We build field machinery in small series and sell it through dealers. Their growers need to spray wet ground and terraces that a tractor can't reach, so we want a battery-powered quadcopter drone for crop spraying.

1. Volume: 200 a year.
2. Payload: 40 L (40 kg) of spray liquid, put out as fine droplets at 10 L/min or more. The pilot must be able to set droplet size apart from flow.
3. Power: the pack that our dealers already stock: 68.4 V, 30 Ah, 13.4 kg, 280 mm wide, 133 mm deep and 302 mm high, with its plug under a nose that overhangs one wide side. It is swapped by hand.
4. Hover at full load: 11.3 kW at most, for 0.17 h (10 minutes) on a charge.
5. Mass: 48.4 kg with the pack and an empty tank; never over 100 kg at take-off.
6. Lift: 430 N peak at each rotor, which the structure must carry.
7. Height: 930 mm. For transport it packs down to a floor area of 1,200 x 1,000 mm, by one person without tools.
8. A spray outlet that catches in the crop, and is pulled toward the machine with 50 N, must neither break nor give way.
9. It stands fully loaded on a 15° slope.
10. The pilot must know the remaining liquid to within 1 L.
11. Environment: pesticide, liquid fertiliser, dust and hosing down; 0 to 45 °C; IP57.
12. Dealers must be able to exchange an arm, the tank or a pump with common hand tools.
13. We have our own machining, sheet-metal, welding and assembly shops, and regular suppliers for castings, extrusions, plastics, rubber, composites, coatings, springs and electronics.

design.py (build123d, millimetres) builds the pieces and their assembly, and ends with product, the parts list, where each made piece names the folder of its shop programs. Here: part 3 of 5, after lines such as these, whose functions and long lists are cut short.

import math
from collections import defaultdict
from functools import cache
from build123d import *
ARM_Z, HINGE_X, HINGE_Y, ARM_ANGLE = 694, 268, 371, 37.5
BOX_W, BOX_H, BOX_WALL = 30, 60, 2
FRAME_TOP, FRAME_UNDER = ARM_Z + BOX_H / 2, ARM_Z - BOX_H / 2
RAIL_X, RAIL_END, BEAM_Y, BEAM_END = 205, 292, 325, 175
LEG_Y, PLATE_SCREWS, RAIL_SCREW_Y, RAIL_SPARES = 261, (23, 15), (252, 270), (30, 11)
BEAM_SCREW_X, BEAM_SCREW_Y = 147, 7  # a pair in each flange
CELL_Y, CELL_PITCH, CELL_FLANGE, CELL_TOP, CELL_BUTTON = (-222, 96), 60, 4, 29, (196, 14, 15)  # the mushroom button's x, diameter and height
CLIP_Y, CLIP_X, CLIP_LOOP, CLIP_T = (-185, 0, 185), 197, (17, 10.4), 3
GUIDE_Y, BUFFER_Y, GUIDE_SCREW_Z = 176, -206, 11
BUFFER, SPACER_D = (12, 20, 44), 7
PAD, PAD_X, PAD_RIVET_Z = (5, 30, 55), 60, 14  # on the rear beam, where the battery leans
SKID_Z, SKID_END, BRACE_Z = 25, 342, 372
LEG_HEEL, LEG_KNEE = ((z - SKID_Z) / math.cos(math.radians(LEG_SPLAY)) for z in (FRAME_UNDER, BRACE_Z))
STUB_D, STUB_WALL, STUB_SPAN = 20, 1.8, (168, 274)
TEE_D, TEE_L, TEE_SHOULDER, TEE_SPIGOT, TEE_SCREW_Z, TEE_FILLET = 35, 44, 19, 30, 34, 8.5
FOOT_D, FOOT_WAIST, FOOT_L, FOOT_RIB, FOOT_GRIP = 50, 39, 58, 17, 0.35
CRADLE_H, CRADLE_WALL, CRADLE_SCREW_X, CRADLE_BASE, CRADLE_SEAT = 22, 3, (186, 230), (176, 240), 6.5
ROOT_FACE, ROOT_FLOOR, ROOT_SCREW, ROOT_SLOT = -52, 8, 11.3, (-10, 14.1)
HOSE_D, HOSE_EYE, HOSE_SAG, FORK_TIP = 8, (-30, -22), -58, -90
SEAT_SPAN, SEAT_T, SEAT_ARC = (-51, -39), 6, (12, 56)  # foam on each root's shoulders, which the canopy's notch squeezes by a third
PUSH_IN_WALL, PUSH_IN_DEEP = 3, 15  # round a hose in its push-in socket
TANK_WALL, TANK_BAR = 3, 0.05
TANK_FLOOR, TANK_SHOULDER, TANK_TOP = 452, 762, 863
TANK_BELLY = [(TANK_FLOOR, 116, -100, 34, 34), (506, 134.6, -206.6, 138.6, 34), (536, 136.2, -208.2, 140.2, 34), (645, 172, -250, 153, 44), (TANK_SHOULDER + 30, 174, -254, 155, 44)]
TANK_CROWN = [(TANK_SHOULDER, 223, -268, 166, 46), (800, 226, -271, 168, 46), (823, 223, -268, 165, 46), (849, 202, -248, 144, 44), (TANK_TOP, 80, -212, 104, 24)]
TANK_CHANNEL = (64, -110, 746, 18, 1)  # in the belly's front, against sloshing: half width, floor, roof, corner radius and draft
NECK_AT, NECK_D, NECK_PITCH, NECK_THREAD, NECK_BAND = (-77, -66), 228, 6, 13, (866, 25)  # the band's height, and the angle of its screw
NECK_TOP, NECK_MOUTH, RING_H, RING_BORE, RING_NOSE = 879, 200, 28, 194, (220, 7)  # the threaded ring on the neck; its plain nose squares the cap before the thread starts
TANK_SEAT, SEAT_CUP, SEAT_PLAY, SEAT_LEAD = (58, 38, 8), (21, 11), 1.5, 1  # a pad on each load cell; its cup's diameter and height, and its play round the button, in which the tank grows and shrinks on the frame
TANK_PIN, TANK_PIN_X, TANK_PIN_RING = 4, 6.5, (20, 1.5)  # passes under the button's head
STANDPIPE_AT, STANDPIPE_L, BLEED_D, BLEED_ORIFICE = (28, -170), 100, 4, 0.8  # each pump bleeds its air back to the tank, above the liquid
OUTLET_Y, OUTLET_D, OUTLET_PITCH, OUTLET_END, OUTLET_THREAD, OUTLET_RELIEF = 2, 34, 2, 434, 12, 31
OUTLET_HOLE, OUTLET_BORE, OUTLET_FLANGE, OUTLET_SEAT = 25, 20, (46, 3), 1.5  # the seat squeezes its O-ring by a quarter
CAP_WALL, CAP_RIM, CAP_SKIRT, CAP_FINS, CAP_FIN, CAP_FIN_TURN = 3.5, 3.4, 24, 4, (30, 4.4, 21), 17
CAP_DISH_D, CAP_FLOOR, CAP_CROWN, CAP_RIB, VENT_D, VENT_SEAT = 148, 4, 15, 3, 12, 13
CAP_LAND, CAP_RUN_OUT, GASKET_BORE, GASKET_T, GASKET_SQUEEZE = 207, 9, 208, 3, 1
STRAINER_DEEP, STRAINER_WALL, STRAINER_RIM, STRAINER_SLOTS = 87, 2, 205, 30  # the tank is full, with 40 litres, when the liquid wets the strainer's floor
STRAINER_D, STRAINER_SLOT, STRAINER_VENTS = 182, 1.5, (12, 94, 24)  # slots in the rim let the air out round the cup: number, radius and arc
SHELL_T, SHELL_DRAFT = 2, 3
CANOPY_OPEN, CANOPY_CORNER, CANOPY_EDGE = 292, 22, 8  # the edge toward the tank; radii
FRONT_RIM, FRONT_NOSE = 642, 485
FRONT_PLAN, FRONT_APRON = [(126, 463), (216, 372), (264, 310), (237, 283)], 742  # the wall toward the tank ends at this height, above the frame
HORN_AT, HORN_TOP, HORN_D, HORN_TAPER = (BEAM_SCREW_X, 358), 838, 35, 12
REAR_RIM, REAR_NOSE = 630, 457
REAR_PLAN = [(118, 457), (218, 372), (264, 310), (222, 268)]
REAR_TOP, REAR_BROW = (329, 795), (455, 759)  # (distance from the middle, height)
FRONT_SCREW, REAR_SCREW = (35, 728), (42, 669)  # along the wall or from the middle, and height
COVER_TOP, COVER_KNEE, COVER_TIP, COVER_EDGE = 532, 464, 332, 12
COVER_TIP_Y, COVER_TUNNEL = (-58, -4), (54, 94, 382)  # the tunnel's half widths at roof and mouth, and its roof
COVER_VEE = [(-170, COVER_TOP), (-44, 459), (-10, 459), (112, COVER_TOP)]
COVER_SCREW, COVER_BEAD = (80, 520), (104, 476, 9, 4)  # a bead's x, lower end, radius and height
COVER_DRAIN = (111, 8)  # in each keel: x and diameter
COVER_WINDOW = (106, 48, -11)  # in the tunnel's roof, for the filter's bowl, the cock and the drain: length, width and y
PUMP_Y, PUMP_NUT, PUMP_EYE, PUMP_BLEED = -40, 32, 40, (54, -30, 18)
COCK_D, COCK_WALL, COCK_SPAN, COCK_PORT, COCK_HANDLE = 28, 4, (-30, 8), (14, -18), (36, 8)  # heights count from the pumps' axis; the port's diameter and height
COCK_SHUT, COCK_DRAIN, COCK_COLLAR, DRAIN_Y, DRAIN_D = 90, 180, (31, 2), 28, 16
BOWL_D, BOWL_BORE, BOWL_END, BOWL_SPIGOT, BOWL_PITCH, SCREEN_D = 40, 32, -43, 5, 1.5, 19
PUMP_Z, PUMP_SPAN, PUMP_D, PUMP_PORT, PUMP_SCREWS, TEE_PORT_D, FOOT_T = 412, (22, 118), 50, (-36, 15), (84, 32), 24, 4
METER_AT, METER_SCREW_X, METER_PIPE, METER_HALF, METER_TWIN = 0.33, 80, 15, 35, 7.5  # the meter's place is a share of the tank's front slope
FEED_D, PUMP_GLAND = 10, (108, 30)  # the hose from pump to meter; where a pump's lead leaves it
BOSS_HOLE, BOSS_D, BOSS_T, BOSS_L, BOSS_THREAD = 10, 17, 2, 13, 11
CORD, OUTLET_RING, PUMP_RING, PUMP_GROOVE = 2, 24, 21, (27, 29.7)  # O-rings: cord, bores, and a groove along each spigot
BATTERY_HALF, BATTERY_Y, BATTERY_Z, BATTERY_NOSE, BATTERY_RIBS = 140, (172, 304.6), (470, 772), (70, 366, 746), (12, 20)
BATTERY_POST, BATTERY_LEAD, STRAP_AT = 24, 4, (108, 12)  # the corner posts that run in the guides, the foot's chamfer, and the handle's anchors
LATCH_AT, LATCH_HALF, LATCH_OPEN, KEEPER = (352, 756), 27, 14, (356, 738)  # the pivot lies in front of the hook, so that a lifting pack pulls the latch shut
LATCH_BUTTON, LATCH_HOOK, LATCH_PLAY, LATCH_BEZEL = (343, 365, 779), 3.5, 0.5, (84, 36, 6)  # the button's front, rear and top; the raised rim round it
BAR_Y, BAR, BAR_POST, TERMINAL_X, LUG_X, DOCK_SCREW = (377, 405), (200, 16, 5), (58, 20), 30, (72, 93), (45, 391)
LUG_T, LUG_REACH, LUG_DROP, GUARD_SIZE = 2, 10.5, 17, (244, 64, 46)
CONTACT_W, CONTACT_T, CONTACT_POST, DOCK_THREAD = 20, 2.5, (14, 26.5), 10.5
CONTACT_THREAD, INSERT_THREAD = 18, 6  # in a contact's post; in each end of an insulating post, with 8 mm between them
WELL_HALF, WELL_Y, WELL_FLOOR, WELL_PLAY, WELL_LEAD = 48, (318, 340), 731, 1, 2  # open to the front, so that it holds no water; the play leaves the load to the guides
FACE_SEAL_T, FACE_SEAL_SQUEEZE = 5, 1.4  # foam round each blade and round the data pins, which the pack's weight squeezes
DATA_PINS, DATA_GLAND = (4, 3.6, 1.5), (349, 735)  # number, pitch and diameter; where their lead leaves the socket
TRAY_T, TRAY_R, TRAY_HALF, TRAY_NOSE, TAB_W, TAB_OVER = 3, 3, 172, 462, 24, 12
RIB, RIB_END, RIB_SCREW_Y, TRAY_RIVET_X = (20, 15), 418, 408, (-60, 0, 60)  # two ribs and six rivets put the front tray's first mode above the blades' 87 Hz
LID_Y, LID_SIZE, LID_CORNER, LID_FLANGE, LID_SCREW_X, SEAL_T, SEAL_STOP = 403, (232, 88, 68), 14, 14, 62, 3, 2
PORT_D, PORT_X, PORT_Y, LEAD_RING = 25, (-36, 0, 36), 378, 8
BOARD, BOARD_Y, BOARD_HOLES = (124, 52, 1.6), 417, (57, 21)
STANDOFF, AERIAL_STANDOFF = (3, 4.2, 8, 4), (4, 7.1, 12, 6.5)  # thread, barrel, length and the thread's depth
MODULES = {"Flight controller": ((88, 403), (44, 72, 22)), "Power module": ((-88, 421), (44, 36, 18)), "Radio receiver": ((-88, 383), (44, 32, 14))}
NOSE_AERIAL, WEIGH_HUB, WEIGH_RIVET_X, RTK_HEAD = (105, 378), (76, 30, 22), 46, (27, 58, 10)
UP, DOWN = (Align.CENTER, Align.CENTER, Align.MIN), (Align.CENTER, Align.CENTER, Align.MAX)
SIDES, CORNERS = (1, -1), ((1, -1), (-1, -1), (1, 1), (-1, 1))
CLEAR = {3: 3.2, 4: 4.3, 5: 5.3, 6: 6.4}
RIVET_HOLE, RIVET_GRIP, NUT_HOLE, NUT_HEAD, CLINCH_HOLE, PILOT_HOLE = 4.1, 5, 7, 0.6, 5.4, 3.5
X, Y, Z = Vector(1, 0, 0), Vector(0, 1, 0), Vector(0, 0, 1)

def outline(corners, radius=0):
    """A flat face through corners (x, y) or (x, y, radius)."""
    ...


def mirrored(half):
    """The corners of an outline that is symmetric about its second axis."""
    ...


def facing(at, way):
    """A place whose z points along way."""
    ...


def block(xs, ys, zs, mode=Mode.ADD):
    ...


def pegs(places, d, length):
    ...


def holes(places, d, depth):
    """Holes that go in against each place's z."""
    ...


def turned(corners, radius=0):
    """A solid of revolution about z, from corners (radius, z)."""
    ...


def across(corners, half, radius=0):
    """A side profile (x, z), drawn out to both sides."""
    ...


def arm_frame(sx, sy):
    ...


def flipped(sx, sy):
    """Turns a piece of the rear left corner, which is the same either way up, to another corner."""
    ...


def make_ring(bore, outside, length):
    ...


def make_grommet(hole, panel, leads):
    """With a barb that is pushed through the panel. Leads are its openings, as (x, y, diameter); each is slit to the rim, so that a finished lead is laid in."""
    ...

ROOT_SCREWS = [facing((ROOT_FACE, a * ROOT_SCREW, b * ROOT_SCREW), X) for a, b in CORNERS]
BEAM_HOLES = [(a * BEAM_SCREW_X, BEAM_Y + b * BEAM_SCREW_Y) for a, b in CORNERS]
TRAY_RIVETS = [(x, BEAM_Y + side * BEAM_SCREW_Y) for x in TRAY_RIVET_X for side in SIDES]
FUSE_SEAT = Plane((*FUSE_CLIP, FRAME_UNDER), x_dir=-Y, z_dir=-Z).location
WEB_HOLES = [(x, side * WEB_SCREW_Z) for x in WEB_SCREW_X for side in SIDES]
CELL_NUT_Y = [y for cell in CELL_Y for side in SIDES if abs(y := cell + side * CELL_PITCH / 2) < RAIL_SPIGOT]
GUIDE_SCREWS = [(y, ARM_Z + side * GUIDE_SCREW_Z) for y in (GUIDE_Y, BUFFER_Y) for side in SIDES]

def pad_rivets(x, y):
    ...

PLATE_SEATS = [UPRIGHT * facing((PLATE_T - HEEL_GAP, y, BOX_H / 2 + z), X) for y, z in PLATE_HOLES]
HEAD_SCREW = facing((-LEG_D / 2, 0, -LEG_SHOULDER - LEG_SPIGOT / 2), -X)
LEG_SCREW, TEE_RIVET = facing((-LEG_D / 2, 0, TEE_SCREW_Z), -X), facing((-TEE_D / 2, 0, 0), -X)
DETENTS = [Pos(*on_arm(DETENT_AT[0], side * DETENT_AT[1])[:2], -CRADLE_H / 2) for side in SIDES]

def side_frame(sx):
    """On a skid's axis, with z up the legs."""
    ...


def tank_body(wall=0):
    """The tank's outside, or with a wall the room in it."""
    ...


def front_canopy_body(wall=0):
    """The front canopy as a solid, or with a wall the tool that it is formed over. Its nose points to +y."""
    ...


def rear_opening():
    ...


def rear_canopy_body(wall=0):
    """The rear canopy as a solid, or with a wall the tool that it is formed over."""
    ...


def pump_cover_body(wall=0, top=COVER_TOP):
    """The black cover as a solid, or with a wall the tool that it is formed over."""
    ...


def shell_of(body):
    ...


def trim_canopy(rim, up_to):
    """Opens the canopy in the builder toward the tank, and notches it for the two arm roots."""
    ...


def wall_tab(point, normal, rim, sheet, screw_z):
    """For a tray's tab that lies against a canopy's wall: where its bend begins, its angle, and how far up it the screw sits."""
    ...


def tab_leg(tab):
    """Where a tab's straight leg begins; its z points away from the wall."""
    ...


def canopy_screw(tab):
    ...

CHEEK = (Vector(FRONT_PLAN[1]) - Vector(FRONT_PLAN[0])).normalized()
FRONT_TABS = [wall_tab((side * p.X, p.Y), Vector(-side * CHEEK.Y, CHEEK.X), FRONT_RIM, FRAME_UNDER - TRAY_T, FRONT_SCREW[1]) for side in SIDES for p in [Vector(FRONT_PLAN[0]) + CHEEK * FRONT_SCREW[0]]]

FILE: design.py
REAR_TABS = [wall_tab((side * REAR_SCREW[0], REAR_NOSE), Y, REAR_RIM, FRAME_TOP + TRAY_T, REAR_SCREW[1]) for side in SIDES]
REAR_DRAIN = Pos(-REAR_SCREW[0], 0, 0) * canopy_screw(REAR_TABS[0])


def band_place(x, z, end):
    """On the tank's front (end 2) or rear (end 3) band, where the pump cover lies against it."""
    way = 2 * end - 5
    return facing((x, TANK_BELLY[2][end] - way * (TANK_BELLY[2][0] - z) * math.tan(math.radians(SHELL_DRAFT)), z), (0, way, -math.tan(math.radians(SHELL_DRAFT))))


SLOPE = [Vector(0, row[2], row[0]) for row in TANK_BELLY[:2]]
METER = Plane(SLOPE[0] + (SLOPE[1] - SLOPE[0]) * METER_AT, x_dir=X, z_dir=X.cross(SLOPE[1] - SLOPE[0])).offset(BOSS_T).location
COVER_SEATS = [band_place(side * COVER_SCREW[0], COVER_SCREW[1], end) for end in (2, 3) for side in SIDES]
PUMP_SEATS = [facing((a * PUMP_SCREWS[0], PUMP_Y + b * PUMP_SCREWS[1], TANK_FLOOR), -Z) for a, b in CORNERS]
METER_SEATS = [METER * Pos(side * METER_SCREW_X, 0, -BOSS_T) for side in SIDES]
BOSS_SEATS = [*COVER_SEATS, *PUMP_SEATS, *METER_SEATS]
STANDPIPES = [facing((side * STANDPIPE_AT[0], STANDPIPE_AT[1], TANK_CHANNEL[2]), -Z) for side in SIDES]
TANK_SEATS = [Pos(side * CELL_BUTTON[0], y, TANK_SHOULDER) * Rot(0, 0, 180 * (y > 0)) for side in SIDES for y in CELL_Y]
SEAT_ROOF = FRAME_TOP + CELL_TOP + CELL_BUTTON[2] - TANK_SHOULDER
PIN_SEATS = [Plane((TANK_PIN_X, end * TANK_SEAT[0] / 2, -TANK_SEAT[2] / 2), x_dir=X, z_dir=Y * end).location for end in SIDES]
COVER_DRAINS = [facing((side * COVER_DRAIN[0], sum(COVER_TIP_Y) / 2, COVER_TIP - 1), -Z) for side in SIDES]
COVER_SCREWS = [p * Pos(0, 0, BOSS_T + SHELL_T) for p in COVER_SEATS]


def make_front_canopy():
    with BuildPart() as canopy:
        add(shell_of(front_canopy_body))
        trim_canopy(FRONT_RIM, FRONT_APRON)
        holes([canopy_screw(tab) * Pos(0, 0, 1) for tab in FRONT_TABS], CLEAR[4], 2 * SHELL_T)
    return canopy.part


def make_rear_canopy():
    with BuildPart() as canopy:
        add(shell_of(rear_canopy_body))
        trim_canopy(REAR_RIM, TANK_TOP)
        with BuildSketch(Plane.XY.offset(REAR_RIM)):
            add(rear_opening())
        extrude(amount=REAR_TOP[1] - REAR_RIM + 20, mode=Mode.SUBTRACT)
        holes([p * Pos(0, 0, 1) for p in (*map(canopy_screw, REAR_TABS), REAR_DRAIN)], CLEAR[4], 2 * SHELL_T)
    return canopy.part


def cover_vee():
    first, *bottom, last = COVER_VEE
    beyond = [tuple(Vector(end) + (Vector(end) - Vector(corner)) * 0.2)[:2] for end, corner in zip((first, last), bottom)]
    return outline([beyond[0], *[(*corner, 20) for corner in bottom], beyond[1]])


def make_pump_cover():
    with BuildPart() as cover:
        add(shell_of(pump_cover_body))
        with BuildSketch(Plane.YZ):
            add(cover_vee())
        extrude(amount=TANK_CROWN[0][1], both=True, mode=Mode.SUBTRACT)
        holes([p * Pos(0, 0, 1) for p in COVER_SCREWS], CLEAR[5], 2 * SHELL_T)
        holes(COVER_DRAINS, COVER_DRAIN[1], 3 * SHELL_T)
        with BuildSketch(Plane.XY.offset(COVER_TUNNEL[2])), Locations((0, COVER_WINDOW[2])):
            SlotOverall(*COVER_WINDOW[:2], rotation=90)
        extrude(amount=2 * SHELL_T, both=True, mode=Mode.SUBTRACT)
    return cover.part


def make_tank():
    with BuildPart() as openings:
        pegs([Pos(*NECK_AT, NECK_TOP - 2 * TANK_WALL)], NECK_MOUTH, 3 * TANK_WALL)
        pegs([Pos(0, OUTLET_Y, TANK_FLOOR - 1)], OUTLET_HOLE, 2 * TANK_WALL)
        pegs([p * Pos(0, 0, -2 * TANK_WALL) for p in BOSS_SEATS + STANDPIPES], BOSS_HOLE, 3 * TANK_WALL)
    with BuildPart() as tank:
        add(tank_body() - tank_body(TANK_WALL) - openings.part)
    return tank.part


def make_boss():
    """Spin-welded on the tank by its flange, so that no screw's hole reaches the liquid."""
    pilot, end = BOSS_HOLE / 2 - 0.1, BOSS_T - BOSS_L
    return turned([(0, end), (pilot - 1, end), (pilot, end + 1), (pilot, 0), (BOSS_D / 2, 0), (BOSS_D / 2, BOSS_T), (2.5, BOSS_T), (2.5, BOSS_T - BOSS_THREAD), (0, BOSS_T - BOSS_THREAD)])


def make_standpipe():
    """Spin-welded in the roof of the tank's channel. It ends above the liquid, so that nothing runs back through a bleed line."""
    pilot, mouth = BOSS_HOLE / 2 - 0.1, BOSS_T + PUSH_IN_DEEP
    with BuildPart() as pipe:
        add(turned([(0, -STANDPIPE_L), (pilot - 1, -STANDPIPE_L), (pilot, -2 * TANK_WALL), (pilot, 0), (BOSS_D / 2, 0), (BOSS_D / 2, BOSS_T), (BLEED_D / 2 + PUSH_IN_WALL, BOSS_T), (BLEED_D / 2 + PUSH_IN_WALL, mouth), (0, mouth)]))
        holes([Pos(0, 0, mouth)], BLEED_D, PUSH_IN_DEEP)
        holes([Pos(0, 0, mouth)], BLEED_D - 1, mouth + STANDPIPE_L)
    return pipe.part


def make_tank_seat():
    """Hot-plate welded under the tank's shoulder, all four in one jig. The load cell's button stands in its cup, and its pad spreads the load to both walls."""
    (length, width, thick), socket = TANK_SEAT, CELL_BUTTON[1] / 2 + SEAT_PLAY
    with BuildPart() as seat:
        with BuildSketch():
            SlotOverall(length, width, rotation=90)
        extrude(amount=-thick)
        pegs([Pos()], *SEAT_CUP)
        add(turned([(0, -thick), (socket + SEAT_LEAD, -thick), (socket, SEAT_LEAD - thick), (socket, SEAT_ROOF), (0, SEAT_ROOF)]), mode=Mode.SUBTRACT)
        holes(PIN_SEATS[:1], TANK_PIN + 0.1, length)
    return seat.part

def make_tank_pin():
    """Locks a seat to the live end of its load cell, so that the weighing isn't spoilt. A sprung ball keeps it in; the origin is under its shoulder."""
    r, grip, (ring, wire) = TANK_PIN / 2, TANK_SEAT[0], TANK_PIN_RING
    with BuildPart() as pin:
        add(turned([(0, -grip - 4), (r - 0.5, -grip - 4), (r, -grip - 3.5), (r, 0), (r + 1.5, 0), (r + 1.5, 2), (r + 0.5, 2), (r + 0.5, 8), (0, 8)]))
        with Locations((r - 0.6, 0, 1 - grip)):
            Sphere(1, rotation=(0, 0, 180))
        with Locations((0, 0, 4 + ring / 2)):
            Torus((ring - wire) / 2, wire / 2, rotation=(90, 0, 0))
    return pin.part


def make_outlet():
    """Spin-welded under the tank's floor by its flange. It carries the filter's union nut, and an O-ring in its end; the origin is on that end."""
    (flange, t), top, r, root, seat = OUTLET_FLANGE, TANK_FLOOR - OUTLET_END, OUTLET_D / 2, OUTLET_RELIEF / 2, OUTLET_RING / 2 + CORD
    with BuildPart() as outlet:
        add(turned([(OUTLET_BORE / 2, OUTLET_SEAT), (seat, OUTLET_SEAT), (seat, 0), (r - 1, 0), (r, 1), (r, OUTLET_THREAD), (root, OUTLET_THREAD), (root, top - t), (flange / 2, top - t), (flange / 2, top),
                    (OUTLET_HOLE / 2 - 0.1, top), (OUTLET_HOLE / 2 - 0.1, top + TANK_WALL), (OUTLET_BORE / 2, top + TANK_WALL)]))
    return outlet.part


def make_neck_ring():
    """Spin-welded on the tank's neck. It carries the cap's thread, and the strainer in a recess."""
    r, bore, spigot, recess, nose = NECK_D / 2, RING_BORE / 2, NECK_MOUTH / 2 - 0.2, STRAINER_RIM / 2 + 0.5, RING_NOSE[0] / 2
    start = RING_H - RING_NOSE[1]
    with BuildPart() as ring:
        add(turned([(bore, -TANK_WALL), (spigot, -TANK_WALL), (spigot, 0), (nose, 0), (nose, start - NECK_THREAD), (r, start - NECK_THREAD), (r, start), (nose, start), (nose, RING_H - 1), (nose - 1, RING_H),
                    (recess, RING_H), (recess, RING_H - STRAINER_WALL), (bore, RING_H - STRAINER_WALL)]))
    return ring.part


def make_cap(bore=NECK_D):
    """A ribbed dish in a raised ring, with fins to turn it by. The origin is on the gasket's seat; the skirt has the neck's thread."""
    r, wall, dish, floor, crown, foot, boss = NECK_D / 2, CAP_WALL, CAP_DISH_D / 2, CAP_FLOOR, CAP_CROWN, CAP_LAND / 2, VENT_D / 2 + 5
    end = -CAP_RUN_OUT - NECK_THREAD
    with BuildPart() as cap:
        add(turned([(0, VENT_SEAT), (boss, VENT_SEAT, 1), (boss + 1, floor), (dish - 4, floor, 3), (dish, crown, 2), (dish + 10, crown, 3), (foot + 1, wall, 3), (r + CAP_RIM - 0.2, wall, 2), (r + CAP_RIM + 0.3, -CAP_SKIRT), (0, -CAP_SKIRT)]))
        with BuildSketch(Plane.XY.offset(floor)), PolarLocations((boss + dish) / 2, CAP_FINS, 180 / CAP_FINS):
            Rectangle(dish - boss + 4, CAP_RIB)
        extrude(amount=VENT_SEAT - 1.5 - floor, taper=1)
        with BuildSketch(Plane.XY.offset(wall - 1)), PolarLocations(r + 1 - CAP_FIN[0] / 2, CAP_FINS):
            SlotOverall(*CAP_FIN[:2])
        extrude(amount=CAP_FIN[2] - wall + 1, taper=2)
        add(turned([(0, VENT_SEAT - wall), (boss - wall + 0.2, VENT_SEAT - wall), (boss - wall + 1.2, floor - wall), (dish - 1.5, floor - wall, 3 + wall), (dish + 2.7, crown - wall), (dish + 9, crown - wall), (foot, 0), (bore / 2, 0),
                    (bore / 2 + (0 if bore == NECK_D else 0.22), end), (r + 0.5, end), (r + 0.6, -CAP_SKIRT), (0, -CAP_SKIRT)]), mode=Mode.SUBTRACT)
        holes([Pos(0, 0, VENT_SEAT)], VENT_D, wall)
    return cap.part


def make_gasket():
    return make_ring(GASKET_BORE, NECK_D + 0.6, GASKET_T)


def make_vent(wall):
    """A breather whose barb snaps behind a wall."""
    r, barb, end = VENT_D / 2, -wall - 0.1, -wall - 3.5
    with BuildPart() as vent:
        add(turned([(0, end), (r - 0.6, end), (r + 0.35, barb - 0.4), (r + 0.35, barb), (r, barb), (r, 0), (r + 3, 0), (r + 3, 5, 2), (0, 5)]))
        holes([facing((0, 0, end), -Z)], 5, 3.5 - end)
        holes([facing((VENT_D, 0, 2), X)], 2, 2 * VENT_D)
    return vent.part


def make_strainer():
    r, wall, deep, (vents, vent_r, arc) = STRAINER_D / 2, STRAINER_WALL, STRAINER_DEEP, STRAINER_VENTS
    with BuildPart() as strainer:
        add(turned([(0, -deep), (r - 6, -deep, 6), (r, 0), (STRAINER_RIM / 2, 0), (STRAINER_RIM / 2, wall), (r - wall + 0.2, wall), (r - 6 - wall + 0.2, wall - deep, 4), (0, wall - deep)]))
        with BuildSketch(Plane.XY.offset(-deep)), PolarLocations(0.56 * r, STRAINER_SLOTS):
            SlotOverall(0.55 * r, STRAINER_SLOT)
        extrude(amount=wall, mode=Mode.SUBTRACT)
        with BuildSketch():
            for k in range(vents):
                SlotArc(Edge.make_circle(vent_r, start_angle=(k + 0.5) * 360 / vents - arc / 2, end_angle=(k + 0.5) * 360 / vents + arc / 2), STRAINER_SLOT)
        extrude(amount=wall, mode=Mode.SUBTRACT)
    return strainer.part


# ======== Pumps and meter ========
COCK, SCREEN_TOP = Pos(0, OUTLET_Y - PUMP_Y), COCK_PORT[1] + COCK_PORT[0] / 2 + 0.5
BOWL_SEAT = facing((0, 0, COCK_SPAN[0]), -Z)


def along_x(side=1):
    return facing((0, 0, 0), X * side)


def make_filter():
    """One body: a union nut for the tank's outlet over a three-way cock, which feeds the filter's bowl or the drain; from inside the screen a spigot leads to each pump."""
    seat, port, (near, far), (foot, roof), (way, level) = OUTLET_END - PUMP_Z, TEE_PORT_D / 2, PUMP_GROOVE, COCK_SPAN, COCK_PORT
    spigot, cock, drain = [(port, near), (PUMP_RING / 2, near), (PUMP_RING / 2, far), (port, far), (port, PUMP_NUT), (0, PUMP_NUT)], COCK.position.Y, COCK.position.Y + DRAIN_Y
    with BuildPart() as tee:
        with Locations(COCK):
            add(turned([(0, foot), (COCK_D / 2 + COCK_WALL, foot), (COCK_D / 2 + COCK_WALL, seat - 2), (24, seat - 2), (24, seat + OUTLET_THREAD), (0, seat + OUTLET_THREAD)]))
        add(turned([(0, foot), (BOWL_D / 2, foot), (BOWL_D / 2, port + 3, 4), (0, port + 3)]))
        with Locations(along_x()):
            add(turned([*[(r, -z) for r, z in reversed(spigot)], *spigot]))
        pegs([facing((0, 0, level), Y)], way + 6, drain + DRAIN_D / 2 + 1)
        pegs([Pos(0, drain, BOWL_END)], DRAIN_D, level - BOWL_END)
        holes([COCK * Pos(0, 0, seat + OUTLET_THREAD)], OUTLET_D, OUTLET_THREAD)
        holes([COCK * Pos(0, 0, seat)], OUTLET_BORE, seat - roof)
        holes([COCK * Pos(0, 0, roof)], COCK_D, roof - foot)
        holes([COCK * Pos(0, 0, roof)], COCK_COLLAR[0] + 0.2, COCK_COLLAR[1] + 0.1)
        holes([facing((0, cock, level), Y)], way, cock)
        holes([facing((0, cock, level), -Y)], DRAIN_D - 3, DRAIN_Y + 4)
        holes([Pos(0, drain, level)], DRAIN_D - 4, level - BOWL_END)
        holes([Pos(0, 0, SCREEN_TOP)], BOWL_BORE, SCREEN_TOP - foot)
        holes([Pos()], SCREEN_D - 4, -SCREEN_TOP)
        holes([facing((PUMP_NUT, 0, 0), X)], TEE_PORT_D - 8, 2 * PUMP_NUT)
    return tee.part


def make_cock():
    """The plug, open from above and to one side, with its handle and the collar that keeps it in. It is drawn open to the filter; a quarter turn shuts the tank, a half turn drains it."""
    (foot, roof), (way, level), r = COCK_SPAN, COCK_PORT, COCK_D / 2 - 0.02
    with BuildPart() as cock:
        add(turned([(0, foot - 4), (6, foot - 4), (6, foot), (r, foot), (r, roof - 0.05), (0, roof - 0.05)]))
        pegs([Pos(0, 0, roof - 0.05) * OVER], *COCK_COLLAR)
        with BuildSketch(Plane.XY.offset(foot - 3)):
            SlotOverall(*COCK_HANDLE, rotation=90)
        extrude(amount=BOWL_END - foot + 3)
        holes([Pos(0, 0, roof)], OUTLET_BORE - 2, roof - level + way / 2 + 1)
        holes([facing((0, 0, level), Y)], way, COCK_D)
    return cock.part


def make_bowl():
    """Unscrews from below, with the cage of its screen."""
    foot, floor, bore = COCK_SPAN[0], BOWL_END + 3, BOWL_BORE / 2
    with BuildPart() as bowl:
        add(turned([(0, BOWL_END), (BOWL_D / 2, BOWL_END, 2), (BOWL_D / 2, foot), (bore, foot), (bore, foot + BOWL_SPIGOT), (bore - 2, foot + BOWL_SPIGOT), (bore - 2, floor), (SCREEN_D / 2, floor),
                    (SCREEN_D / 2, SCREEN_TOP), (SCREEN_D / 2 - 2, SCREEN_TOP), (SCREEN_D / 2 - 2, floor), (0, floor)]))
        with Locations((0, 0, (floor + SCREEN_TOP) / 2)), PolarLocations(SCREEN_D / 2 - 1.5, 4):
            Box(4, 9, SCREEN_TOP - floor - 4, mode=Mode.SUBTRACT)
        with Locations((0, 0, BOWL_END + 2)), PolarLocations(BOWL_D / 2, 8, 22.5):
            Box(3, 3, foot - BOWL_END - 3, align=UP)
    return bowl.part


def make_pump_body(side):
    """Union, volute with push-in sockets for the outlet and for the bleed from its top, finned motor with its gland, and foot, about the filter's middle."""
    (start, end), r, floor = PUMP_SPAN, PUMP_D / 2, TANK_FLOOR - BOSS_T - PUMP_Z
    fins = [corner for x in range(62, 104, 7) for corner in ((r - 3, x), (r - 5, x), (r - 5, x + 3), (r - 3, x + 3))]
    outlet, bleed = facing((side * PUMP_EYE, 0, PUMP_PORT[1]), -Y), facing((side * PUMP_BLEED[0], 0, PUMP_BLEED[2]), -Y)
    with BuildPart() as pump:
        with Locations(along_x(side)):
            add(turned([(0, start + 2.5), (r - 6, start + 2.5), (r - 6, PUMP_NUT), (r, PUMP_NUT), (r, 54), (r - 3, 54), *fins, (r - 3, end, 4), (0, end)]))
        pegs([outlet], FEED_D + 2 * PUSH_IN_WALL, -PUMP_PORT[0])
        pegs([bleed * Pos(0, 0, -4)], BLEED_D + 2 * PUSH_IN_WALL, 4 - PUMP_BLEED[1])
        pegs([facing((side * PUMP_GLAND[0], 0, 0), -Y)], 11, PUMP_GLAND[1])
        block([side * (PUMP_SCREWS[0] + x) for x in (-8, 8)], (-10, 10), (r - 8, floor))
        with BuildSketch(Plane.XY.offset(floor)), Locations((side * PUMP_SCREWS[0], 0)):
            SlotCenterToCenter(2 * PUMP_SCREWS[1], 16, rotation=90)
        extrude(amount=-FOOT_T)
        with Locations(along_x(side)):
            add(turned([(0, start), (TEE_PORT_D / 2 + 0.05, start), (TEE_PORT_D / 2 + 0.05, PUMP_NUT), (9, PUMP_NUT), (9, 35), (r - 4, 35), (r - 4, 46), (3, 46), (3, 64), (12, 64), (12, 100), (0, 100)]), mode=Mode.SUBTRACT)
        holes([outlet * Pos(0, 0, -PUMP_PORT[0])], FEED_D - 2, -PUMP_PORT[0])
        holes([outlet * Pos(0, 0, -PUMP_PORT[0])], FEED_D, PUSH_IN_DEEP)
        holes([bleed * Pos(0, 0, -PUMP_BLEED[1])], BLEED_D - 1, 1 - PUMP_BLEED[1])
        holes([bleed * Pos(0, 0, -PUMP_BLEED[1])], BLEED_D, PUSH_IN_DEEP)
        holes([facing(bleed.position, X * side)], BLEED_ORIFICE, PUMP_BLEED[0] - PUMP_EYE)
        holes([Pos(side * PUMP_SCREWS[0], y * PUMP_SCREWS[1], floor) for y in SIDES], CLEAR[5], FOOT_T)
    return pump.part


def make_impeller():
    with BuildPart() as impeller:
        add(turned([(0, 43), (19, 43), (19, 45.9), (2.98, 45.9), (2.98, 64.1), (11.5, 64.1), (11.5, 99.9), (0, 99.9)]))
        with Locations((0, 0, 43)), PolarLocations(12.5, 6):
            Box(13, 1.5, 7, rotation=(0, 0, 25), align=DOWN)
    return impeller.part


def make_meter():
    """Two channels, each with a push-in socket below for its pump and two above for the atomizers."""
    with BuildPart() as meter:
        with BuildSketch():
            SlotCenterToCenter(2 * METER_SCREW_X, 20)
        extrude(amount=FOOT_T)
        block((-PUMP_EYE, PUMP_EYE), (-14, 14), (0, METER_PIPE + 6))
        for side in SIDES:
            inlet, outlets = facing((side * PUMP_EYE, 0, METER_PIPE), -Y), [facing((side * PUMP_EYE + x * METER_TWIN, 0, METER_PIPE), Y) for x in SIDES]
            pegs([Pos(side * PUMP_EYE, 0)], 40, METER_PIPE + 11)
            for ports, d in (([inlet], FEED_D), (outlets, HOSE_D)):
                pegs(ports, d + 2 * PUSH_IN_WALL, METER_HALF)
                holes([p * Pos(0, 0, METER_HALF) for p in ports], d, PUSH_IN_DEEP)
                holes([p * Pos(0, 0, METER_HALF) for p in ports], d - 2, METER_HALF)
            holes([Pos(side * PUMP_EYE, 0, METER_PIPE + FEED_D / 2)], 2 * METER_TWIN + HOSE_D, FEED_D)
        holes([Pos(side * METER_SCREW_X, 0, FOOT_T) for side in SIDES], CLEAR[5], FOOT_T)
    return meter.part


# ======== Battery and power ========
DOCK_Z = FRAME_TOP + TRAY_T
BAR_TOP = FRAME_TOP - BAR_POST[1]
TERMINALS = [facing((side * TERMINAL_X, y, BAR_TOP), -Z) for side, y in zip(SIDES, BAR_Y)]
DOCK_TAPS = [facing((side * DOCK_SCREW[0], DOCK_SCREW[1], DOCK_Z), -Z) for side in SIDES]
BAR_HOLES = [([-TERMINAL_X, 0, *[side * x for side in SIDES for x in (BAR_POST[0], *LUG_X)]], CLEAR[5]), ([TERMINAL_X], CLEAR[6])]
POST_TAPS = [facing((0, 0, 0), -Z), Pos(0, 0, BAR_POST[1])]
GUARD_Y = sum(BAR_Y) / 2
GUARD = Pos(0, GUARD_Y, FRAME_TOP - SEAL_STOP) * Rot(180, 0, 0)
POWER_PORTS = [Pos(side * (x + LUG_REACH), GUARD_Y - y, GUARD_SIZE[2]) for side in SIDES for x in LUG_X for y in BAR_Y]
SUPPLY_PORTS = [Pos(pole * (LUG_REACH - TERMINAL_X), GUARD_Y - y, GUARD_SIZE[2]) for pole, y in zip(SIDES, BAR_Y)]
AVIONICS_PORTS = [Pos(pole * LUG_REACH, GUARD_Y - y, GUARD_SIZE[2]) for pole, y in zip(SIDES, BAR_Y)]
GUARD_PORTS, LID_PORTS = [*POWER_PORTS, *SUPPLY_PORTS, *AVIONICS_PORTS], [Pos(0, 0, LID_SIZE[2])]  # the guard's holes let a lug pass
BLADE_Y, BLADE_TOP, DOCK_HALF = sum(WELL_Y) / 2, BATTERY_NOSE[2], WELL_HALF + 5
PLUG_FACE = WELL_FLOOR + FACE_SEAL_T - FACE_SEAL_SQUEEZE
PIN_PLACES = [Pos((k - (DATA_PINS[0] - 1) / 2) * DATA_PINS[1], BLADE_Y, WELL_FLOOR) for k in range(DATA_PINS[0])]


def make_battery():
    """A ribbed case with corner posts and end caps, a ribbed strap handle, charge lamps, and a nose with a plug, whose receptacles float on the socket's blades and pins."""
    (front, rear), (foot, top), (nose_half, nose_end, nose_z), (anchor, aft) = BATTERY_Y, BATTERY_Z, BATTERY_NOSE, STRAP_AT
    middle, depth = (front + rear) / 2, rear - front
    with BuildPart() as battery:
        with BuildSketch(Plane.XY.offset(foot)), Locations((0, middle)):
            RectangleRounded(2 * BATTERY_HALF, depth, 10)
        extrude(amount=top - foot)
        chamfer(battery.faces().sort_by(Axis.Z)[0].edges(), BATTERY_LEAD)
        with BuildSketch(Plane.XY.offset(foot + 18)), Locations((0, middle)):
            Rectangle(2 * (BATTERY_HALF - BATTERY_POST), depth)
            Rectangle(2 * BATTERY_HALF, depth - 2 * BATTERY_POST)
            Rectangle(2 * BATTERY_HALF - 4, depth - 4, mode=Mode.SUBTRACT)
            with GridLocations(BATTERY_RIBS[1], 0, BATTERY_RIBS[0], 1):
                Rectangle(6, depth, mode=Mode.SUBTRACT)
            Rectangle(2 * BATTERY_HALF, 10, mode=Mode.SUBTRACT)
        extrude(amount=nose_z - foot - 36, mode=Mode.SUBTRACT)
        with BuildSketch(Plane.XY.offset(nose_z)):
            add(outline(mirrored([(nose_half + 8, rear - 5), (nose_half, nose_end, 12)])))
        extrude(amount=top - nose_z)
        chamfer(battery.faces().sort_by(Axis.Z)[-1].edges(), 3)
        holes([Pos(a * (BATTERY_HALF - 11), middle + b * (depth / 2 - 11), top) for a, b in CORNERS], 9, 8)
        with BuildSketch(Plane.XY.offset(top)), Locations(*[(side * anchor, middle + aft) for side in SIDES]):
            RectangleRounded(34, 32, 3)
        extrude(amount=9)
        with BuildSketch(Plane.XY.offset(top)), Locations(*[(a * (anchor - 10), middle + aft + b * 22) for a, b in CORNERS]):
            RectangleRounded(36, 11, 4)
        extrude(amount=6, taper=25)
        with BuildSketch(Plane.XY.offset(top + 9)), Locations(*[(side * anchor, middle + aft) for side in SIDES]):
            RectangleRounded(26, 24, 1)
        extrude(amount=-0.6, mode=Mode.SUBTRACT)
        strap = [(0, 17, 300), (anchor - 15, 7), (anchor - 15, 3), (0, 13, 300), (15 - anchor, 3), (15 - anchor, 7)]
        add(Pos(0, middle + aft, top) * across(strap, 12))
        with Locations((0, middle + aft, top + 0.8)), GridLocations(0, 3, 1, 5):
            add(across(strap, 0.8))
        with BuildSketch(Plane.XY.offset(top - 3)), Locations((0, nose_end - 2 - LATCH_BEZEL[1] / 2)):
            RectangleRounded(*LATCH_BEZEL[:2], 8)
        extrude(amount=LATCH_BEZEL[2] + 3, taper=20)
        with BuildSketch(Plane.XY.offset(nose_z)):
            add(outline(mirrored([(nose_half + 11, rear - 5), (nose_half + 3, nose_end + 3, 15)])))
        extrude(amount=8)
        with BuildSketch(Plane.XY.offset(top)), Locations((0, rear + 4)):
            RectangleRounded(94, 30, 6)
        extrude(amount=0.6)
        pegs([Pos(x, rear + 4, top) for x in range(-12, 37, 12)], 5, 1.6)
        pegs([Pos(-31, rear + 4, top)], 15, 2)
        block((-WELL_HALF, WELL_HALF), WELL_Y, (PLUG_FACE, nose_z))
        chamfer([e for e in battery.edges() if abs(e.center().Z - PLUG_FACE) < 0.01], WELL_LEAD)
        add([make_contact(0), make_contact(1)], mode=Mode.SUBTRACT)
        holes([p * Pos(0, 0, BLADE_TOP - WELL_FLOOR) for p in PIN_PLACES], DATA_PINS[2], BLADE_TOP - WELL_FLOOR)
        block((-LATCH_HALF - 0.3, LATCH_HALF + 0.3), (LATCH_BUTTON[0] - 6, nose_end + 3), (nose_z, LATCH_BUTTON[2]), Mode.SUBTRACT)
        holes([facing((LATCH_HALF + 6, *LATCH_AT), X)], 4.1, 2 * LATCH_HALF + 12)
    return battery.part


def make_latch():
    (y, z), (edge, under), (front, rear, top) = LATCH_AT, KEEPER, LATCH_BUTTON
    hook, tip = under - LATCH_PLAY, edge - LATCH_HOOK
    with BuildPart() as latch:
        with BuildSketch(Plane.YZ):
            add(outline([(front, z + 8), (y - 4, z - 4), (edge + 1, z - 7), (edge + 1, hook), (tip, hook), (tip, hook - 1.5), (edge + 1, hook - 5), (rear - 2, hook - 5), (rear, z), (rear, top, 4), (front, top, 2)]))
        extrude(amount=LATCH_HALF, both=True)
        with Locations((0, y + 1, top)), GridLocations(0, 4, 1, 3):
            Box(30, 1.6, 2)
        pegs([facing((-LATCH_HALF - 5, y, z), X)], 4, 2 * LATCH_HALF + 10)
    return latch.part


def make_contact(pole):
    """One pole of the socket: a post that reaches through the tray to its busbar, a strip under the well's floor, and a bevelled blade up into the battery's plug."""
    (x, y, _), (d, length) = TERMINALS[pole].position, CONTACT_POST
    xs, top = (x - CONTACT_W / 2, x + CONTACT_W / 2), BAR_TOP + length
    with BuildPart() as contact:
        block(xs, (BLADE_Y - 2, BLADE_Y + 2), (top - CONTACT_T, BLADE_TOP))
        chamfer(contact.faces().sort_by(Axis.Z)[-1].edges(), 1.2)
        block(xs, (BLADE_Y, y + d / 2 + 1), (top - CONTACT_T, top))
        pegs([Pos(x, y, BAR_TOP)], d, length)
        holes([TERMINALS[pole]], 6, CONTACT_THREAD)
    return contact.part


def make_dock():
    """The battery's socket, moulded round its contacts and data pins, and sealed on the tray as sold. The pack's nose stands on it, and its lip keeps the latch."""
    (edge, under), top, front = KEEPER, BATTERY_NOSE[2], WELL_Y[0] - 6
    with BuildPart() as dock:
        block((-DOCK_HALF, DOCK_HALF), (front, edge), (DOCK_Z, top))
        block((-DOCK_HALF, DOCK_HALF), (edge, BAR_Y[1] + 14), (DOCK_Z, under + 2))
        block((-WELL_HALF - WELL_PLAY, WELL_HALF + WELL_PLAY), (front, WELL_Y[1] + WELL_PLAY), (WELL_FLOOR, top), Mode.SUBTRACT)
        chamfer([e for e in dock.edges().group_by(Axis.Z)[-1] if abs(e.center().X) < DOCK_HALF - 1 and front < e.center().Y < edge], WELL_LEAD / 2)
        pegs(PIN_PLACES, DATA_PINS[2], BLADE_TOP - WELL_FLOOR - 2)
        pegs([facing((-DOCK_HALF, *DATA_GLAND), -X)], 7, 5)
        block((-LATCH_HALF - 2, LATCH_HALF + 2), (edge - 6, edge + 20), (under - 7, under), Mode.SUBTRACT)
        block((-LATCH_HALF - 2, LATCH_HALF + 2), (edge, edge + 20), (under, top), Mode.SUBTRACT)
        add([make_contact(0), make_contact(1)], mode=Mode.SUBTRACT)
        holes(TERMINALS, *CONTACT_POST)
        holes(DOCK_TAPS, 5, DOCK_THREAD)
    return dock.part


def make_face_seal():
    """Drawn at its free thickness."""
    with BuildPart() as seal:
        with BuildSketch():
            RectangleRounded(2 * (WELL_HALF - WELL_LEAD), WELL_Y[1] - WELL_Y[0] - 2 * WELL_LEAD, 3)
            Rectangle(DATA_PINS[0] * DATA_PINS[1], 4, mode=Mode.SUBTRACT)
            with GridLocations(2 * TERMINAL_X, 0, 2, 1):
                Rectangle(CONTACT_W + 1, 5, mode=Mode.SUBTRACT)
        extrude(amount=FACE_SEAL_T)
    return seal.part


def make_busbar():
    with BuildPart() as bar:
        with BuildSketch():
            Rectangle(*BAR[:2])
            for xs, d in BAR_HOLES:
                with Locations(*[(x, 0) for x in xs]):
                    Circle(d / 2, mode=Mode.SUBTRACT)
        extrude(amount=BAR[2])
    return bar.part


def make_post():
    with BuildPart() as post:
        with BuildSketch():
            RegularPolygon(6.5, 6, major_radius=False)
        extrude(amount=BAR_POST[1])
        holes(POST_TAPS, 5, INSERT_THREAD)
    return post.part


# ======== Trays and electronics; the front ones are drawn with the nose toward +y ========
TRAY_BACK = BEAM_Y - BOX_W / 2
STANDOFFS = [(a * BOARD_HOLES[0], BOARD_Y + b * BOARD_HOLES[1]) for a, b in CORNERS]
AERIAL_HOLES, HORN_HOLES = ([(side * at[0], at[1]) for side in SIDES] for at in (NOSE_AERIAL, HORN_AT))
RTK_STUD, RIB_SCREWS = 10, [(side * BEAM_SCREW_X, RIB_SCREW_Y) for side in SIDES]


def flange_screws(size, y=0):
    """Round a lid of this size, whose middle is at y."""
    end, side = ((length + LID_FLANGE) / 2 for length in size[:2])
    return [*[(a * LID_SCREW_X, y + b * side) for a, b in CORNERS], *[(a * end, y) for a in SIDES]]


def tray_plan(corners, drilled):
    with BuildSketch() as plan:
        add(outline(mirrored(corners)))
        for points, d in drilled:
            with Locations(*points):
                Circle(d / 2, mode=Mode.SUBTRACT)
    return plan.sketch


def front_tray_plan():
    start = FRONT_TABS[0][0].position
    edge = [tuple(start + CHEEK * along)[:2] for along in ((TRAY_HALF - start.X) / CHEEK.X, (TRAY_NOSE - start.Y) / CHEEK.Y)]
    return tray_plan([(TRAY_HALF, TRAY_BACK, 4), (*edge[0], 10), (*edge[1], 10)],
                     [([*BEAM_HOLES, *RIB_SCREWS], CLEAR[5]), (TRAY_RIVETS, RIVET_HOLE), (flange_screws(LID_SIZE, LID_Y), CLINCH_HOLE), (STANDOFFS, STANDOFF[1]), (AERIAL_HOLES, AERIAL_STANDOFF[1]),
                      ([(x, PORT_Y) for x in PORT_X], PORT_D), (HORN_HOLES, RTK_STUD + 0.2)])


def rear_tray_plan():
    return tray_plan([(TRAY_HALF, TRAY_BACK, 4), (TRAY_HALF, GUARD_Y + 8, 10), (REAR_PLAN[0][0] - 4, REAR_TABS[0][0].position.Y, 10)],
                     [([*BEAM_HOLES, *[(side * BAR_POST[0], y) for side in SIDES for y in BAR_Y], *[tuple(p.position)[:2] for p in DOCK_TAPS]], CLEAR[5]), ([tuple(p.position)[:2] for p in TERMINALS], 18),
                      (flange_screws(GUARD_SIZE, GUARD_Y), CLINCH_HOLE)])


def make_tray(plan, under, tabs):
    with BuildPart() as tray:
        extrude(Pos(0, 0, under) * plan, amount=TRAY_T)
        for tab in tabs:
            root = Plane.YZ * outline(mirrored([(TAB_W / 2, 0), (TAB_W / 2, TRAY_T)]))
            add(tab[0] * Solid.revolve(root, tab[1], Axis((0, 0, TRAY_T + TRAY_R), -Y)))
            with BuildSketch(Plane(tab_leg(tab))):
                add(outline([(0, -TAB_W / 2), (tab[2] + TAB_OVER, -TAB_W / 2, 4), (tab[2] + TAB_OVER, TAB_W / 2, 4), (0, TAB_W / 2)]))
                with Locations((tab[2], 0)):
                    Circle(CLINCH_HOLE / 2, mode=Mode.SUBTRACT)
            extrude(amount=TRAY_T)
    return tray.part


def make_front_tray():
    return make_tray(front_tray_plan(), FRAME_UNDER - TRAY_T, FRONT_TABS)


def make_rear_tray():
    return make_tray(rear_tray_plan(), FRAME_TOP, REAR_TABS)


RIB_HOLES, RIB_TAPS = [Pos(0, y) for _, y in BEAM_HOLES[::2]], {5: Pos(0, RIB_SCREW_Y), RTK_STUD: Pos(0, HORN_AT[1])}


def make_rib():
    """A bar under the front tray, bolted through it to the corner socket; an antenna's stud screws into it. The origin is on its top."""
    with BuildPart() as rib:
        block((-RIB[0] / 2, RIB[0] / 2), (TRAY_BACK, RIB_END), (-RIB[1], 0))
        holes(RIB_HOLES, CLEAR[5], RIB[1])
        for d, place in RIB_TAPS.items():
            holes([place], d, RIB[1])
    return rib.part


def lid_body(size, wall=0):
    """A lid as a solid, or with a wall the tool that it is formed over."""
    length, width, height = size
    with BuildPart() as body:
        with BuildSketch(Plane.XY.offset(SHELL_T - wall)):
            RectangleRounded(length - 2 * wall, width - 2 * wall, LID_CORNER - wall)
        extrude(amount=height - SHELL_T, taper=SHELL_DRAFT)
        fillet(body.faces().sort_by(Axis.Z)[-1].edges(), CANOPY_EDGE - wall)
        with BuildSketch(Plane.XY.offset(SHELL_T - wall)):
            RectangleRounded(length + 2 * LID_FLANGE, width + 2 * LID_FLANGE, LID_CORNER + LID_FLANGE)
        extrude(amount=-2 * SHELL_T)
    return body.part


def make_lid(size, ports):
    """Closes the electronics on the front tray; a smaller one closes the busbars under the rear tray."""
    with BuildPart() as lid:
        add(lid_body(size) - lid_body(size, SHELL_T))
        holes([Pos(*at, SHELL_T) for at in flange_screws(size)], CLEAR[4], SHELL_T)
        holes(ports, VENT_D, SHELL_T)
    return lid.part


def make_seal(size):
    """Foam, squeezed by a third; a stop round each screw takes the screw's pull."""
    with BuildPart() as seal:
        with BuildSketch():
            RectangleRounded(size[0] + 2 * LID_FLANGE, size[1] + 2 * LID_FLANGE, LID_CORNER + LID_FLANGE)
            RectangleRounded(*size[:2], LID_CORNER, mode=Mode.SUBTRACT)
            with Locations(*flange_screws(size)):
                Circle(SPACER_D / 2, mode=Mode.SUBTRACT)
        extrude(amount=SEAL_T)
    return seal.part


def make_hub_board():
    with BuildPart() as board:
        with BuildSketch():
            Rectangle(*BOARD[:2])
            with Locations(*[(x, y - BOARD_Y) for x, y in STANDOFFS]):
                Circle(CLEAR[3] / 2, mode=Mode.SUBTRACT)
        extrude(amount=BOARD[2])
    return board.part


def make_module(size):
    with BuildPart() as module:
        with BuildSketch():
            RectangleRounded(*size[:2], 6)
        extrude(amount=size[2])
        chamfer(module.faces().sort_by(Axis.Z)[-1].edges(), 1.5)
    return module.part


def make_weighing_hub():
    with BuildPart() as hub:
        add(make_module(WEIGH_HUB))
        with BuildSketch():
            SlotCenterToCenter(2 * WEIGH_RIVET_X, 14)
        extrude(amount=RIVET_GRIP - BOX_WALL)
        holes([Pos(side * WEIGH_RIVET_X, 0, RIVET_GRIP) for side in SIDES], RIVET_HOLE, RIVET_GRIP)
    return hub.part


def make_rtk_antenna():
    """A helix on a stalk, which reaches up into the canopy's horn."""
    d, length, under = RTK_HEAD
    top, end = HORN_TOP - under - FRAME_UNDER, -TRAY_T - RIB[1]
    return turned([(0, end), (RTK_STUD / 2, end), (RTK_STUD / 2, 0), (9, 0), (9, 6), (5, 10), (5, top - length), (d / 2, top - length), (d / 2, top, 6), (0, top)])


def seal_hole(angle, d):
    return LEAD_RING * math.cos(math.radians(angle)), LEAD_RING * math.sin(math.radians(angle)), d


def make_cable_seal(leads):
    return make_grommet(PORT_D, TRAY_T, [seal_hole(*lead) for lead in leads.values()])


# ======== Putting it together ========
places, bodies = defaultdict(list), defaultdict(list)
order, joins, joints, stops, springs, bends, drives, cables = ([] for _ in range(8))
HERE, NOSE, OVER = Pos(), Rot(0, 0, 180), Rot(180, 0, 0)
ARM_NAMES = {(1, -1): "front left", (-1, -1): "front right", (1, 1): "rear left", (-1, 1): "rear right"}
HANDS = {1: "CCW", -1: "CW"}
LEFT_RIGHT = {1: "Left", -1: "Right"}


def point(place, at=(0, 0, 0)):
    return tuple(round(v, 3) for v in (place * Pos(*at)).position)


def heading(place, way):
    return tuple(round(v, 6) for v in ((place * Pos(*way)).position - place.position).normalized())


def copy(piece, place, body):
    places[piece].append(place)
    bodies[body].append(name := f"{piece}-{len(places[piece])}")
    return name


def put(steps, piece, spots, way=Z, travel=50, body="frame", on=HERE):
    """Copies of a piece at the spots; each comes from way, in its own axes."""
    names, ways = [], defaultdict(list)
    for spot in spots:
        names.append(copy(piece, on * spot, body))
        ways[heading(on * spot, way)].append(names[-1])
    steps += [{"put": together, "from": side, "travel": travel} for side, together in ways.items()]
    return names


def put_unit(steps, parts, place, way=Z, travel=100):
    """The (piece, body, place in the unit) of one bought unit, in one step."""
    names = [copy(piece, place * spot, body) for piece, body, spot in parts]
    steps.append({"put": names, "from": heading(place, way), "travel": travel})
    return names


def put_group(steps, name, inner, way, travel):
    steps += [{"group": name, "steps": inner}, {"put": [f"@{name}"], "from": tuple(way), "travel": travel}]


def join(names, others, how):
    joins.extend([name, other, how] for name in names for other in others)


def joint(name, kind, on, place, at, axis, **words):
    joints.append({"name": name, "type": kind, "on": on, "moves": name, "at": point(place, at), "axis": heading(place, axis), **words})


def stop(name, at, *between):
    stops.append({"joint": name, "at": at, "between": [names[0] for names in between]})


def lifted(spots, by):
    return [spot * Pos(0, 0, by) for spot in spots]


def clip_seats(side):
    return [Plane((side * CLIP_X, y, FRAME_UNDER), x_dir=X * -side, z_dir=-Z).location for y in CLIP_Y]

def fit_frame():
    def end(steps, piece, sy):
        beam = put(steps, piece, [Pos(0, sy * BEAM_Y, ARM_Z)])
        put(steps, "Corner socket", [Pos(0, 0, ARM_Z) * flipped(sx, sy) for sx in SIDES], X)
        return beam

    end(order, "Front beam", -1)
    for side in SIDES:
        rail = put(order, f"{LEFT_RIGHT[side]} rail", [Pos(side * RAIL_X, 0, ARM_Z)], Y, 80)
        join(put(order, "Rivet nut M5", [*[Pos(side * RAIL_X, y, FRAME_TOP) for y in CELL_NUT_Y], *clip_seats(side)]), rail, "crimp")
    beam = end(rear := [], "Rear beam", 1)
    join(put(rear, "Rivet nut M5", [FUSE_SEAT]), beam, "crimp")
    for side in SIDES:
        pad = Pos(side * PAD_X, BEAM_Y - BOX_W / 2, ARM_Z)
        put(rear, "Battery pad", [pad], -Y)
        put(rear, "Blind rivet", pad_rivets(0, BOX_WALL - RIVET_GRIP), on=pad)
    put_group(order, "rear end", rear, Y, 80)
    put(order, "Screw M5x12", [*[Pos(x, -y, FRAME_TOP) for x, y in BEAM_HOLES], *[facing((x, y, FRAME_UNDER), -Z) for x, y in BEAM_HOLES],
                               *[Pos(side * RAIL_X, y, FRAME_TOP) for side in SIDES for y in (*RAIL_SCREW_Y, -RAIL_SCREW_Y[1])]])
    put(order, "Screw M6x12", [facing((a * x, b * BEAM_Y + side * BOX_W / 2, ARM_Z + z), Y * side) for a, b in CORNERS for x, z in WEB_HOLES for side in SIDES], travel=20)
    for side in SIDES:
        turn, outer = Pos(0, 0, ARM_Z) * Rot(0, 90 - 90 * side, 0), side * (RAIL_X + BOX_W / 2)
        put(order, "Battery guide", [turn], -X)
        put(order, "Tank buffer", [turn * Pos(RAIL_X - BOX_W / 2 - BUFFER[0] / 2, BUFFER_Y)], -X)
        screws = [facing((outer, y, z), X * side) for y, z in GUIDE_SCREWS]
        put(order, "Spacer", lifted(screws, BOX_WALL - BOX_W))
        put(order, "Tapping screw 4.2x45", screws[:2])
        put(order, "Screw M4x40", screws[2:])
        put(order, "Cable clip", lifted(clip_seats(side), NUT_HEAD))
        put(order, "Screw M5x16", lifted(clip_seats(side), NUT_HEAD + CLIP_T))
        cells = [Pos(side * RAIL_X, y, FRAME_TOP) * Rot(0, 0, 90 - 90 * side) for y in CELL_Y]
        put(order, "Load cell", cells)
        put(order, "Screw M5x16", [cell * Pos(0, end * CELL_PITCH / 2, CELL_FLANGE) for cell in cells for end in SIDES])
    for corner in CORNERS:
        root = put(order, "Hinge root", [frame := arm_frame(*corner)], X)
        put(order, "Cap screw M6x20", lifted(ROOT_SCREWS, ROOT_FLOOR), travel=80, on=frame)
        join(put(order, "Cable liner", [facing((ROOT_FACE + ROOT_FLOOR, 0, 0), X)], travel=90, on=frame), root, "press")
        join(put(order, "Canopy seat", [HERE, Rot(180 - sum(SEAT_ARC), 0, 0)], Y + Z, on=frame), root, "glue")


def fit_gear():
    """Each side is a weldment of two legs, a brace and two stubs (TIG); the heads, which bend most, are plugged in unwelded. The cross braces plug into the stubs."""
    for side in SIDES:
        steps, frame, turn = [], side_frame(side), Rot(0, 0, 90 - 90 * side)
        brace = put(steps, "Side brace", [frame * Pos(0, 0, LEG_KNEE)])
        for end in SIDES:
            leg = put(steps, "Leg", [frame * Pos(0, end * LEG_Y)], Y * end)
            stub = put(steps, "Brace stub", [turn * Pos(0, end * LEG_Y, BRACE_Z)], -X)
            join(brace + stub, leg, "weld")
        heels = [frame * Pos(0, end * LEG_Y, LEG_HEEL) for end in SIDES]
        put(steps, "Leg head", heels)
        put(steps, "Screw M5x12", [heel * HEAD_SCREW for heel in heels])
        put_group(order, f"{LEFT_RIGHT[side].lower()} legs", steps, X * side, 100)
        put(order, "Screw M5x16", [heel * seat for heel in heels for seat in PLATE_SEATS])
        if side > 0:
            for turn, way in ((HERE, -X), (NOSE, X)):
                put(order, "Cross brace", [turn * Pos(0, LEG_Y, BRACE_Z)], way, 90)
    for side in SIDES:
        steps, frame = [], side_frame(side)
        skid = put(steps, "Skid", [frame])
        for end in SIDES:
            for piece, y in (("Foot", LEG_Y - (TEE_L + FOOT_L) / 2), ("Skid tee", LEG_Y), ("Foot", LEG_Y + (TEE_L + FOOT_L) / 2)):
                if piece == "Foot":
                    join(put(steps, piece, [frame * facing((0, end * y, 0), Y * end)], Z, 180), skid, "press")
                else:
                    put(steps, piece, [frame * Pos(0, end * y)], Y * end, 120)
            put(steps, "Blind rivet", [frame * Pos(0, end * LEG_Y) * TEE_RIVET])
        put_group(order, f"{LEFT_RIGHT[side].lower()} skid", steps, heading(frame, -Z), 50)
        put(order, "Screw M5x12", [frame * Pos(0, end * LEG_Y) * LEG_SCREW for end in SIDES])
    for sx, sy in CORNERS:
        cradle = put(order, "Arm cradle", [spot := Pos(0, 0, BRACE_Z) * flipped(sx, sy)], Y)
        join(put(order, "Cradle buffer", DETENTS, travel=30, on=spot), cradle, "press")
        put(order, "Tapping screw 4.2x32", [facing((sx * x, sy * (LEG_Y - STUB_D / 2), BRACE_Z), Y * -sy) for x in CRADLE_SCREW_X])


def tab_nuts(tabs):
    return [tab_leg(tab) * Pos(tab[2], 0, TRAY_T) for tab in tabs]


def close_lid(steps, seal, lid, size, face):
    """A lid on its foam seal and stops, on a tray's face."""
    screws = [Pos(*at) for at in flange_screws(size)]
    put(steps, seal, [face])
    put(steps, "Seal stop", screws, on=face)
    cover = put(steps, lid, lifted([face], SEAL_STOP), travel=80)
    put(steps, "Screw M4x12", lifted(screws, SEAL_STOP + SHELL_T), on=face)
    return cover


def fit_nose():
    steps, under = [], FRAME_UNDER - TRAY_T
    tray = put(steps, "Front tray", [NOSE])
    nuts = [*[facing((*at, under), -Z) for at in flange_screws(LID_SIZE, LID_Y)], *tab_nuts(FRONT_TABS)]
    join(put(steps, "Clinch nut M4", nuts, travel=10, on=NOSE), tray, "press")
    join(put(steps, "Standoff M3x8", [Pos(*at, under) for at in STANDOFFS], -Z, on=NOSE), tray, "press")
    posts = [facing((*at, FRAME_UNDER), -Z) for at in AERIAL_HOLES]
    join(put(steps, "Standoff M4x12", posts, -Z, on=NOSE), tray, "press")
    for x in PORT_X:
        join(put(steps, "Side cable seal" if x else "Middle cable seal", [Pos(x, PORT_Y, FRAME_UNDER)], on=NOSE), tray, "snap")
    put(steps, "Hub board", [Pos(0, BOARD_Y, under + STANDOFF[2])], on=NOSE)
    put(steps, "Screw M3x5", [Pos(*at, under + STANDOFF[2] + BOARD[2]) for at in STANDOFFS], on=NOSE)
    for piece, (at, _) in MODULES.items():  # on foam tape
        join(put(steps, piece, [Pos(*at, FRAME_UNDER)], on=NOSE), tray, "glue")
    put(steps, "Tray rib", [Pos(x, 0, under) for x, _ in RIB_SCREWS], -Z, on=NOSE)
    put(steps, "Screw M5x14", [Pos(*at, FRAME_UNDER) for at in RIB_SCREWS], on=NOSE)
    put(steps, "RTK antenna", [Pos(*at, FRAME_UNDER) for at in HORN_HOLES], on=NOSE)
    put(steps, "Nose aerial", lifted(posts, AERIAL_STANDOFF[2]), on=NOSE)
    put_group(order, "nose electronics", steps, -Z, 200)
    put(order, "Cap screw M5x30", [facing((*at, under - RIB[1]), -Z) for at in BEAM_HOLES], on=NOSE)
    put(order, "Blind rivet", [facing((*at, under), -Z) for at in TRAY_RIVETS], on=NOSE)
    lid = close_lid(order, "Lid seal", "Electronics lid", LID_SIZE, face := NOSE * Pos(0, LID_Y, FRAME_UNDER))
    join(put(order, "Box vent", lifted(LID_PORTS, SEAL_STOP), on=face), lid, "snap")
    put(order, "Weighing hub", [Pos(0, -BEAM_Y, FRAME_TOP)])
    put(order, "Blind rivet", [Pos(side * WEIGH_RIVET_X, -BEAM_Y, FRAME_TOP + RIVET_GRIP - BOX_WALL) for side in SIDES])


def fit_power():
    steps = []
    tray = put(steps, "Rear tray", [HERE])
    join(put(steps, "Clinch nut M4", [*tab_nuts(REAR_TABS), *[Pos(*at, DOCK_Z) for at in flange_screws(GUARD_SIZE, GUARD_Y)]], travel=10), tray, "press")
    dock, *_ = put_unit(steps, [(piece, "frame", HERE) for piece in ("Battery socket", "Plus contact", "Minus contact")], HERE)
    join(put(steps, "Socket seal", [Pos(0, BLADE_Y, WELL_FLOOR)], travel=30), [dock], "glue")
    put(steps, "Screw M5x12", lifted(DOCK_TAPS, TRAY_T))
    for side, y in zip(SIDES, BAR_Y):
        bar_steps, bar = [], Pos(0, y, BAR_TOP - BAR[2]) * Rot(0, 0, 90 - 90 * side)
        put(bar_steps, "Busbar", [bar])
        put(bar_steps, "Insulating post", [Pos(end * BAR_POST[0], 0, BAR[2]) for end in SIDES], on=bar)
        put(bar_steps, "Screw M5x10", [Pos(end * BAR_POST[0], 0) * OVER for end in SIDES], on=bar)
        *power, supply, avionics = lugs = [*[Rot(0, 0, 90 - 90 * end) * Pos(x, 0) * OVER for end in SIDES for x in LUG_X], Pos(-TERMINAL_X, 0) * OVER, OVER]
        put(bar_steps, "Power lug", power, on=bar)
        put(bar_steps, "Supply lug", [supply], on=bar)
        put(bar_steps, "Avionics lug", [avionics], on=bar)
        put(bar_steps, "Screw M5x16", lifted(lugs, LUG_T), on=bar)
        put(bar_steps, "Lock nut M5", [lug * OVER * Pos(0, 0, BAR[2]) for lug in lugs], on=bar)
        put_group(steps, f"{'plus' if side > 0 else 'minus'} busbar", bar_steps, -Z, 80)
        put(steps, "Sealing screw M5x8", [Pos(end * BAR_POST[0], y, DOCK_Z) for end in SIDES])
    put(steps, "Cap screw M6x20", lifted(TERMINALS, BAR[2]))
    guard = close_lid(steps, "Guard seal", "Busbar guard", GUARD_SIZE, GUARD * Pos(0, 0, -SEAL_STOP))
    for name, ports in (("Power", POWER_PORTS), ("Supply", SUPPLY_PORTS), ("Avionics", AVIONICS_PORTS)):
        join(put(steps, f"{name} grommet", ports, travel=10, on=GUARD), guard, "snap")
    put_group(order, "power tray", steps, Z, 100)
    put(order, "Screw M5x14", [Pos(*at, DOCK_Z) for at in BEAM_HOLES])
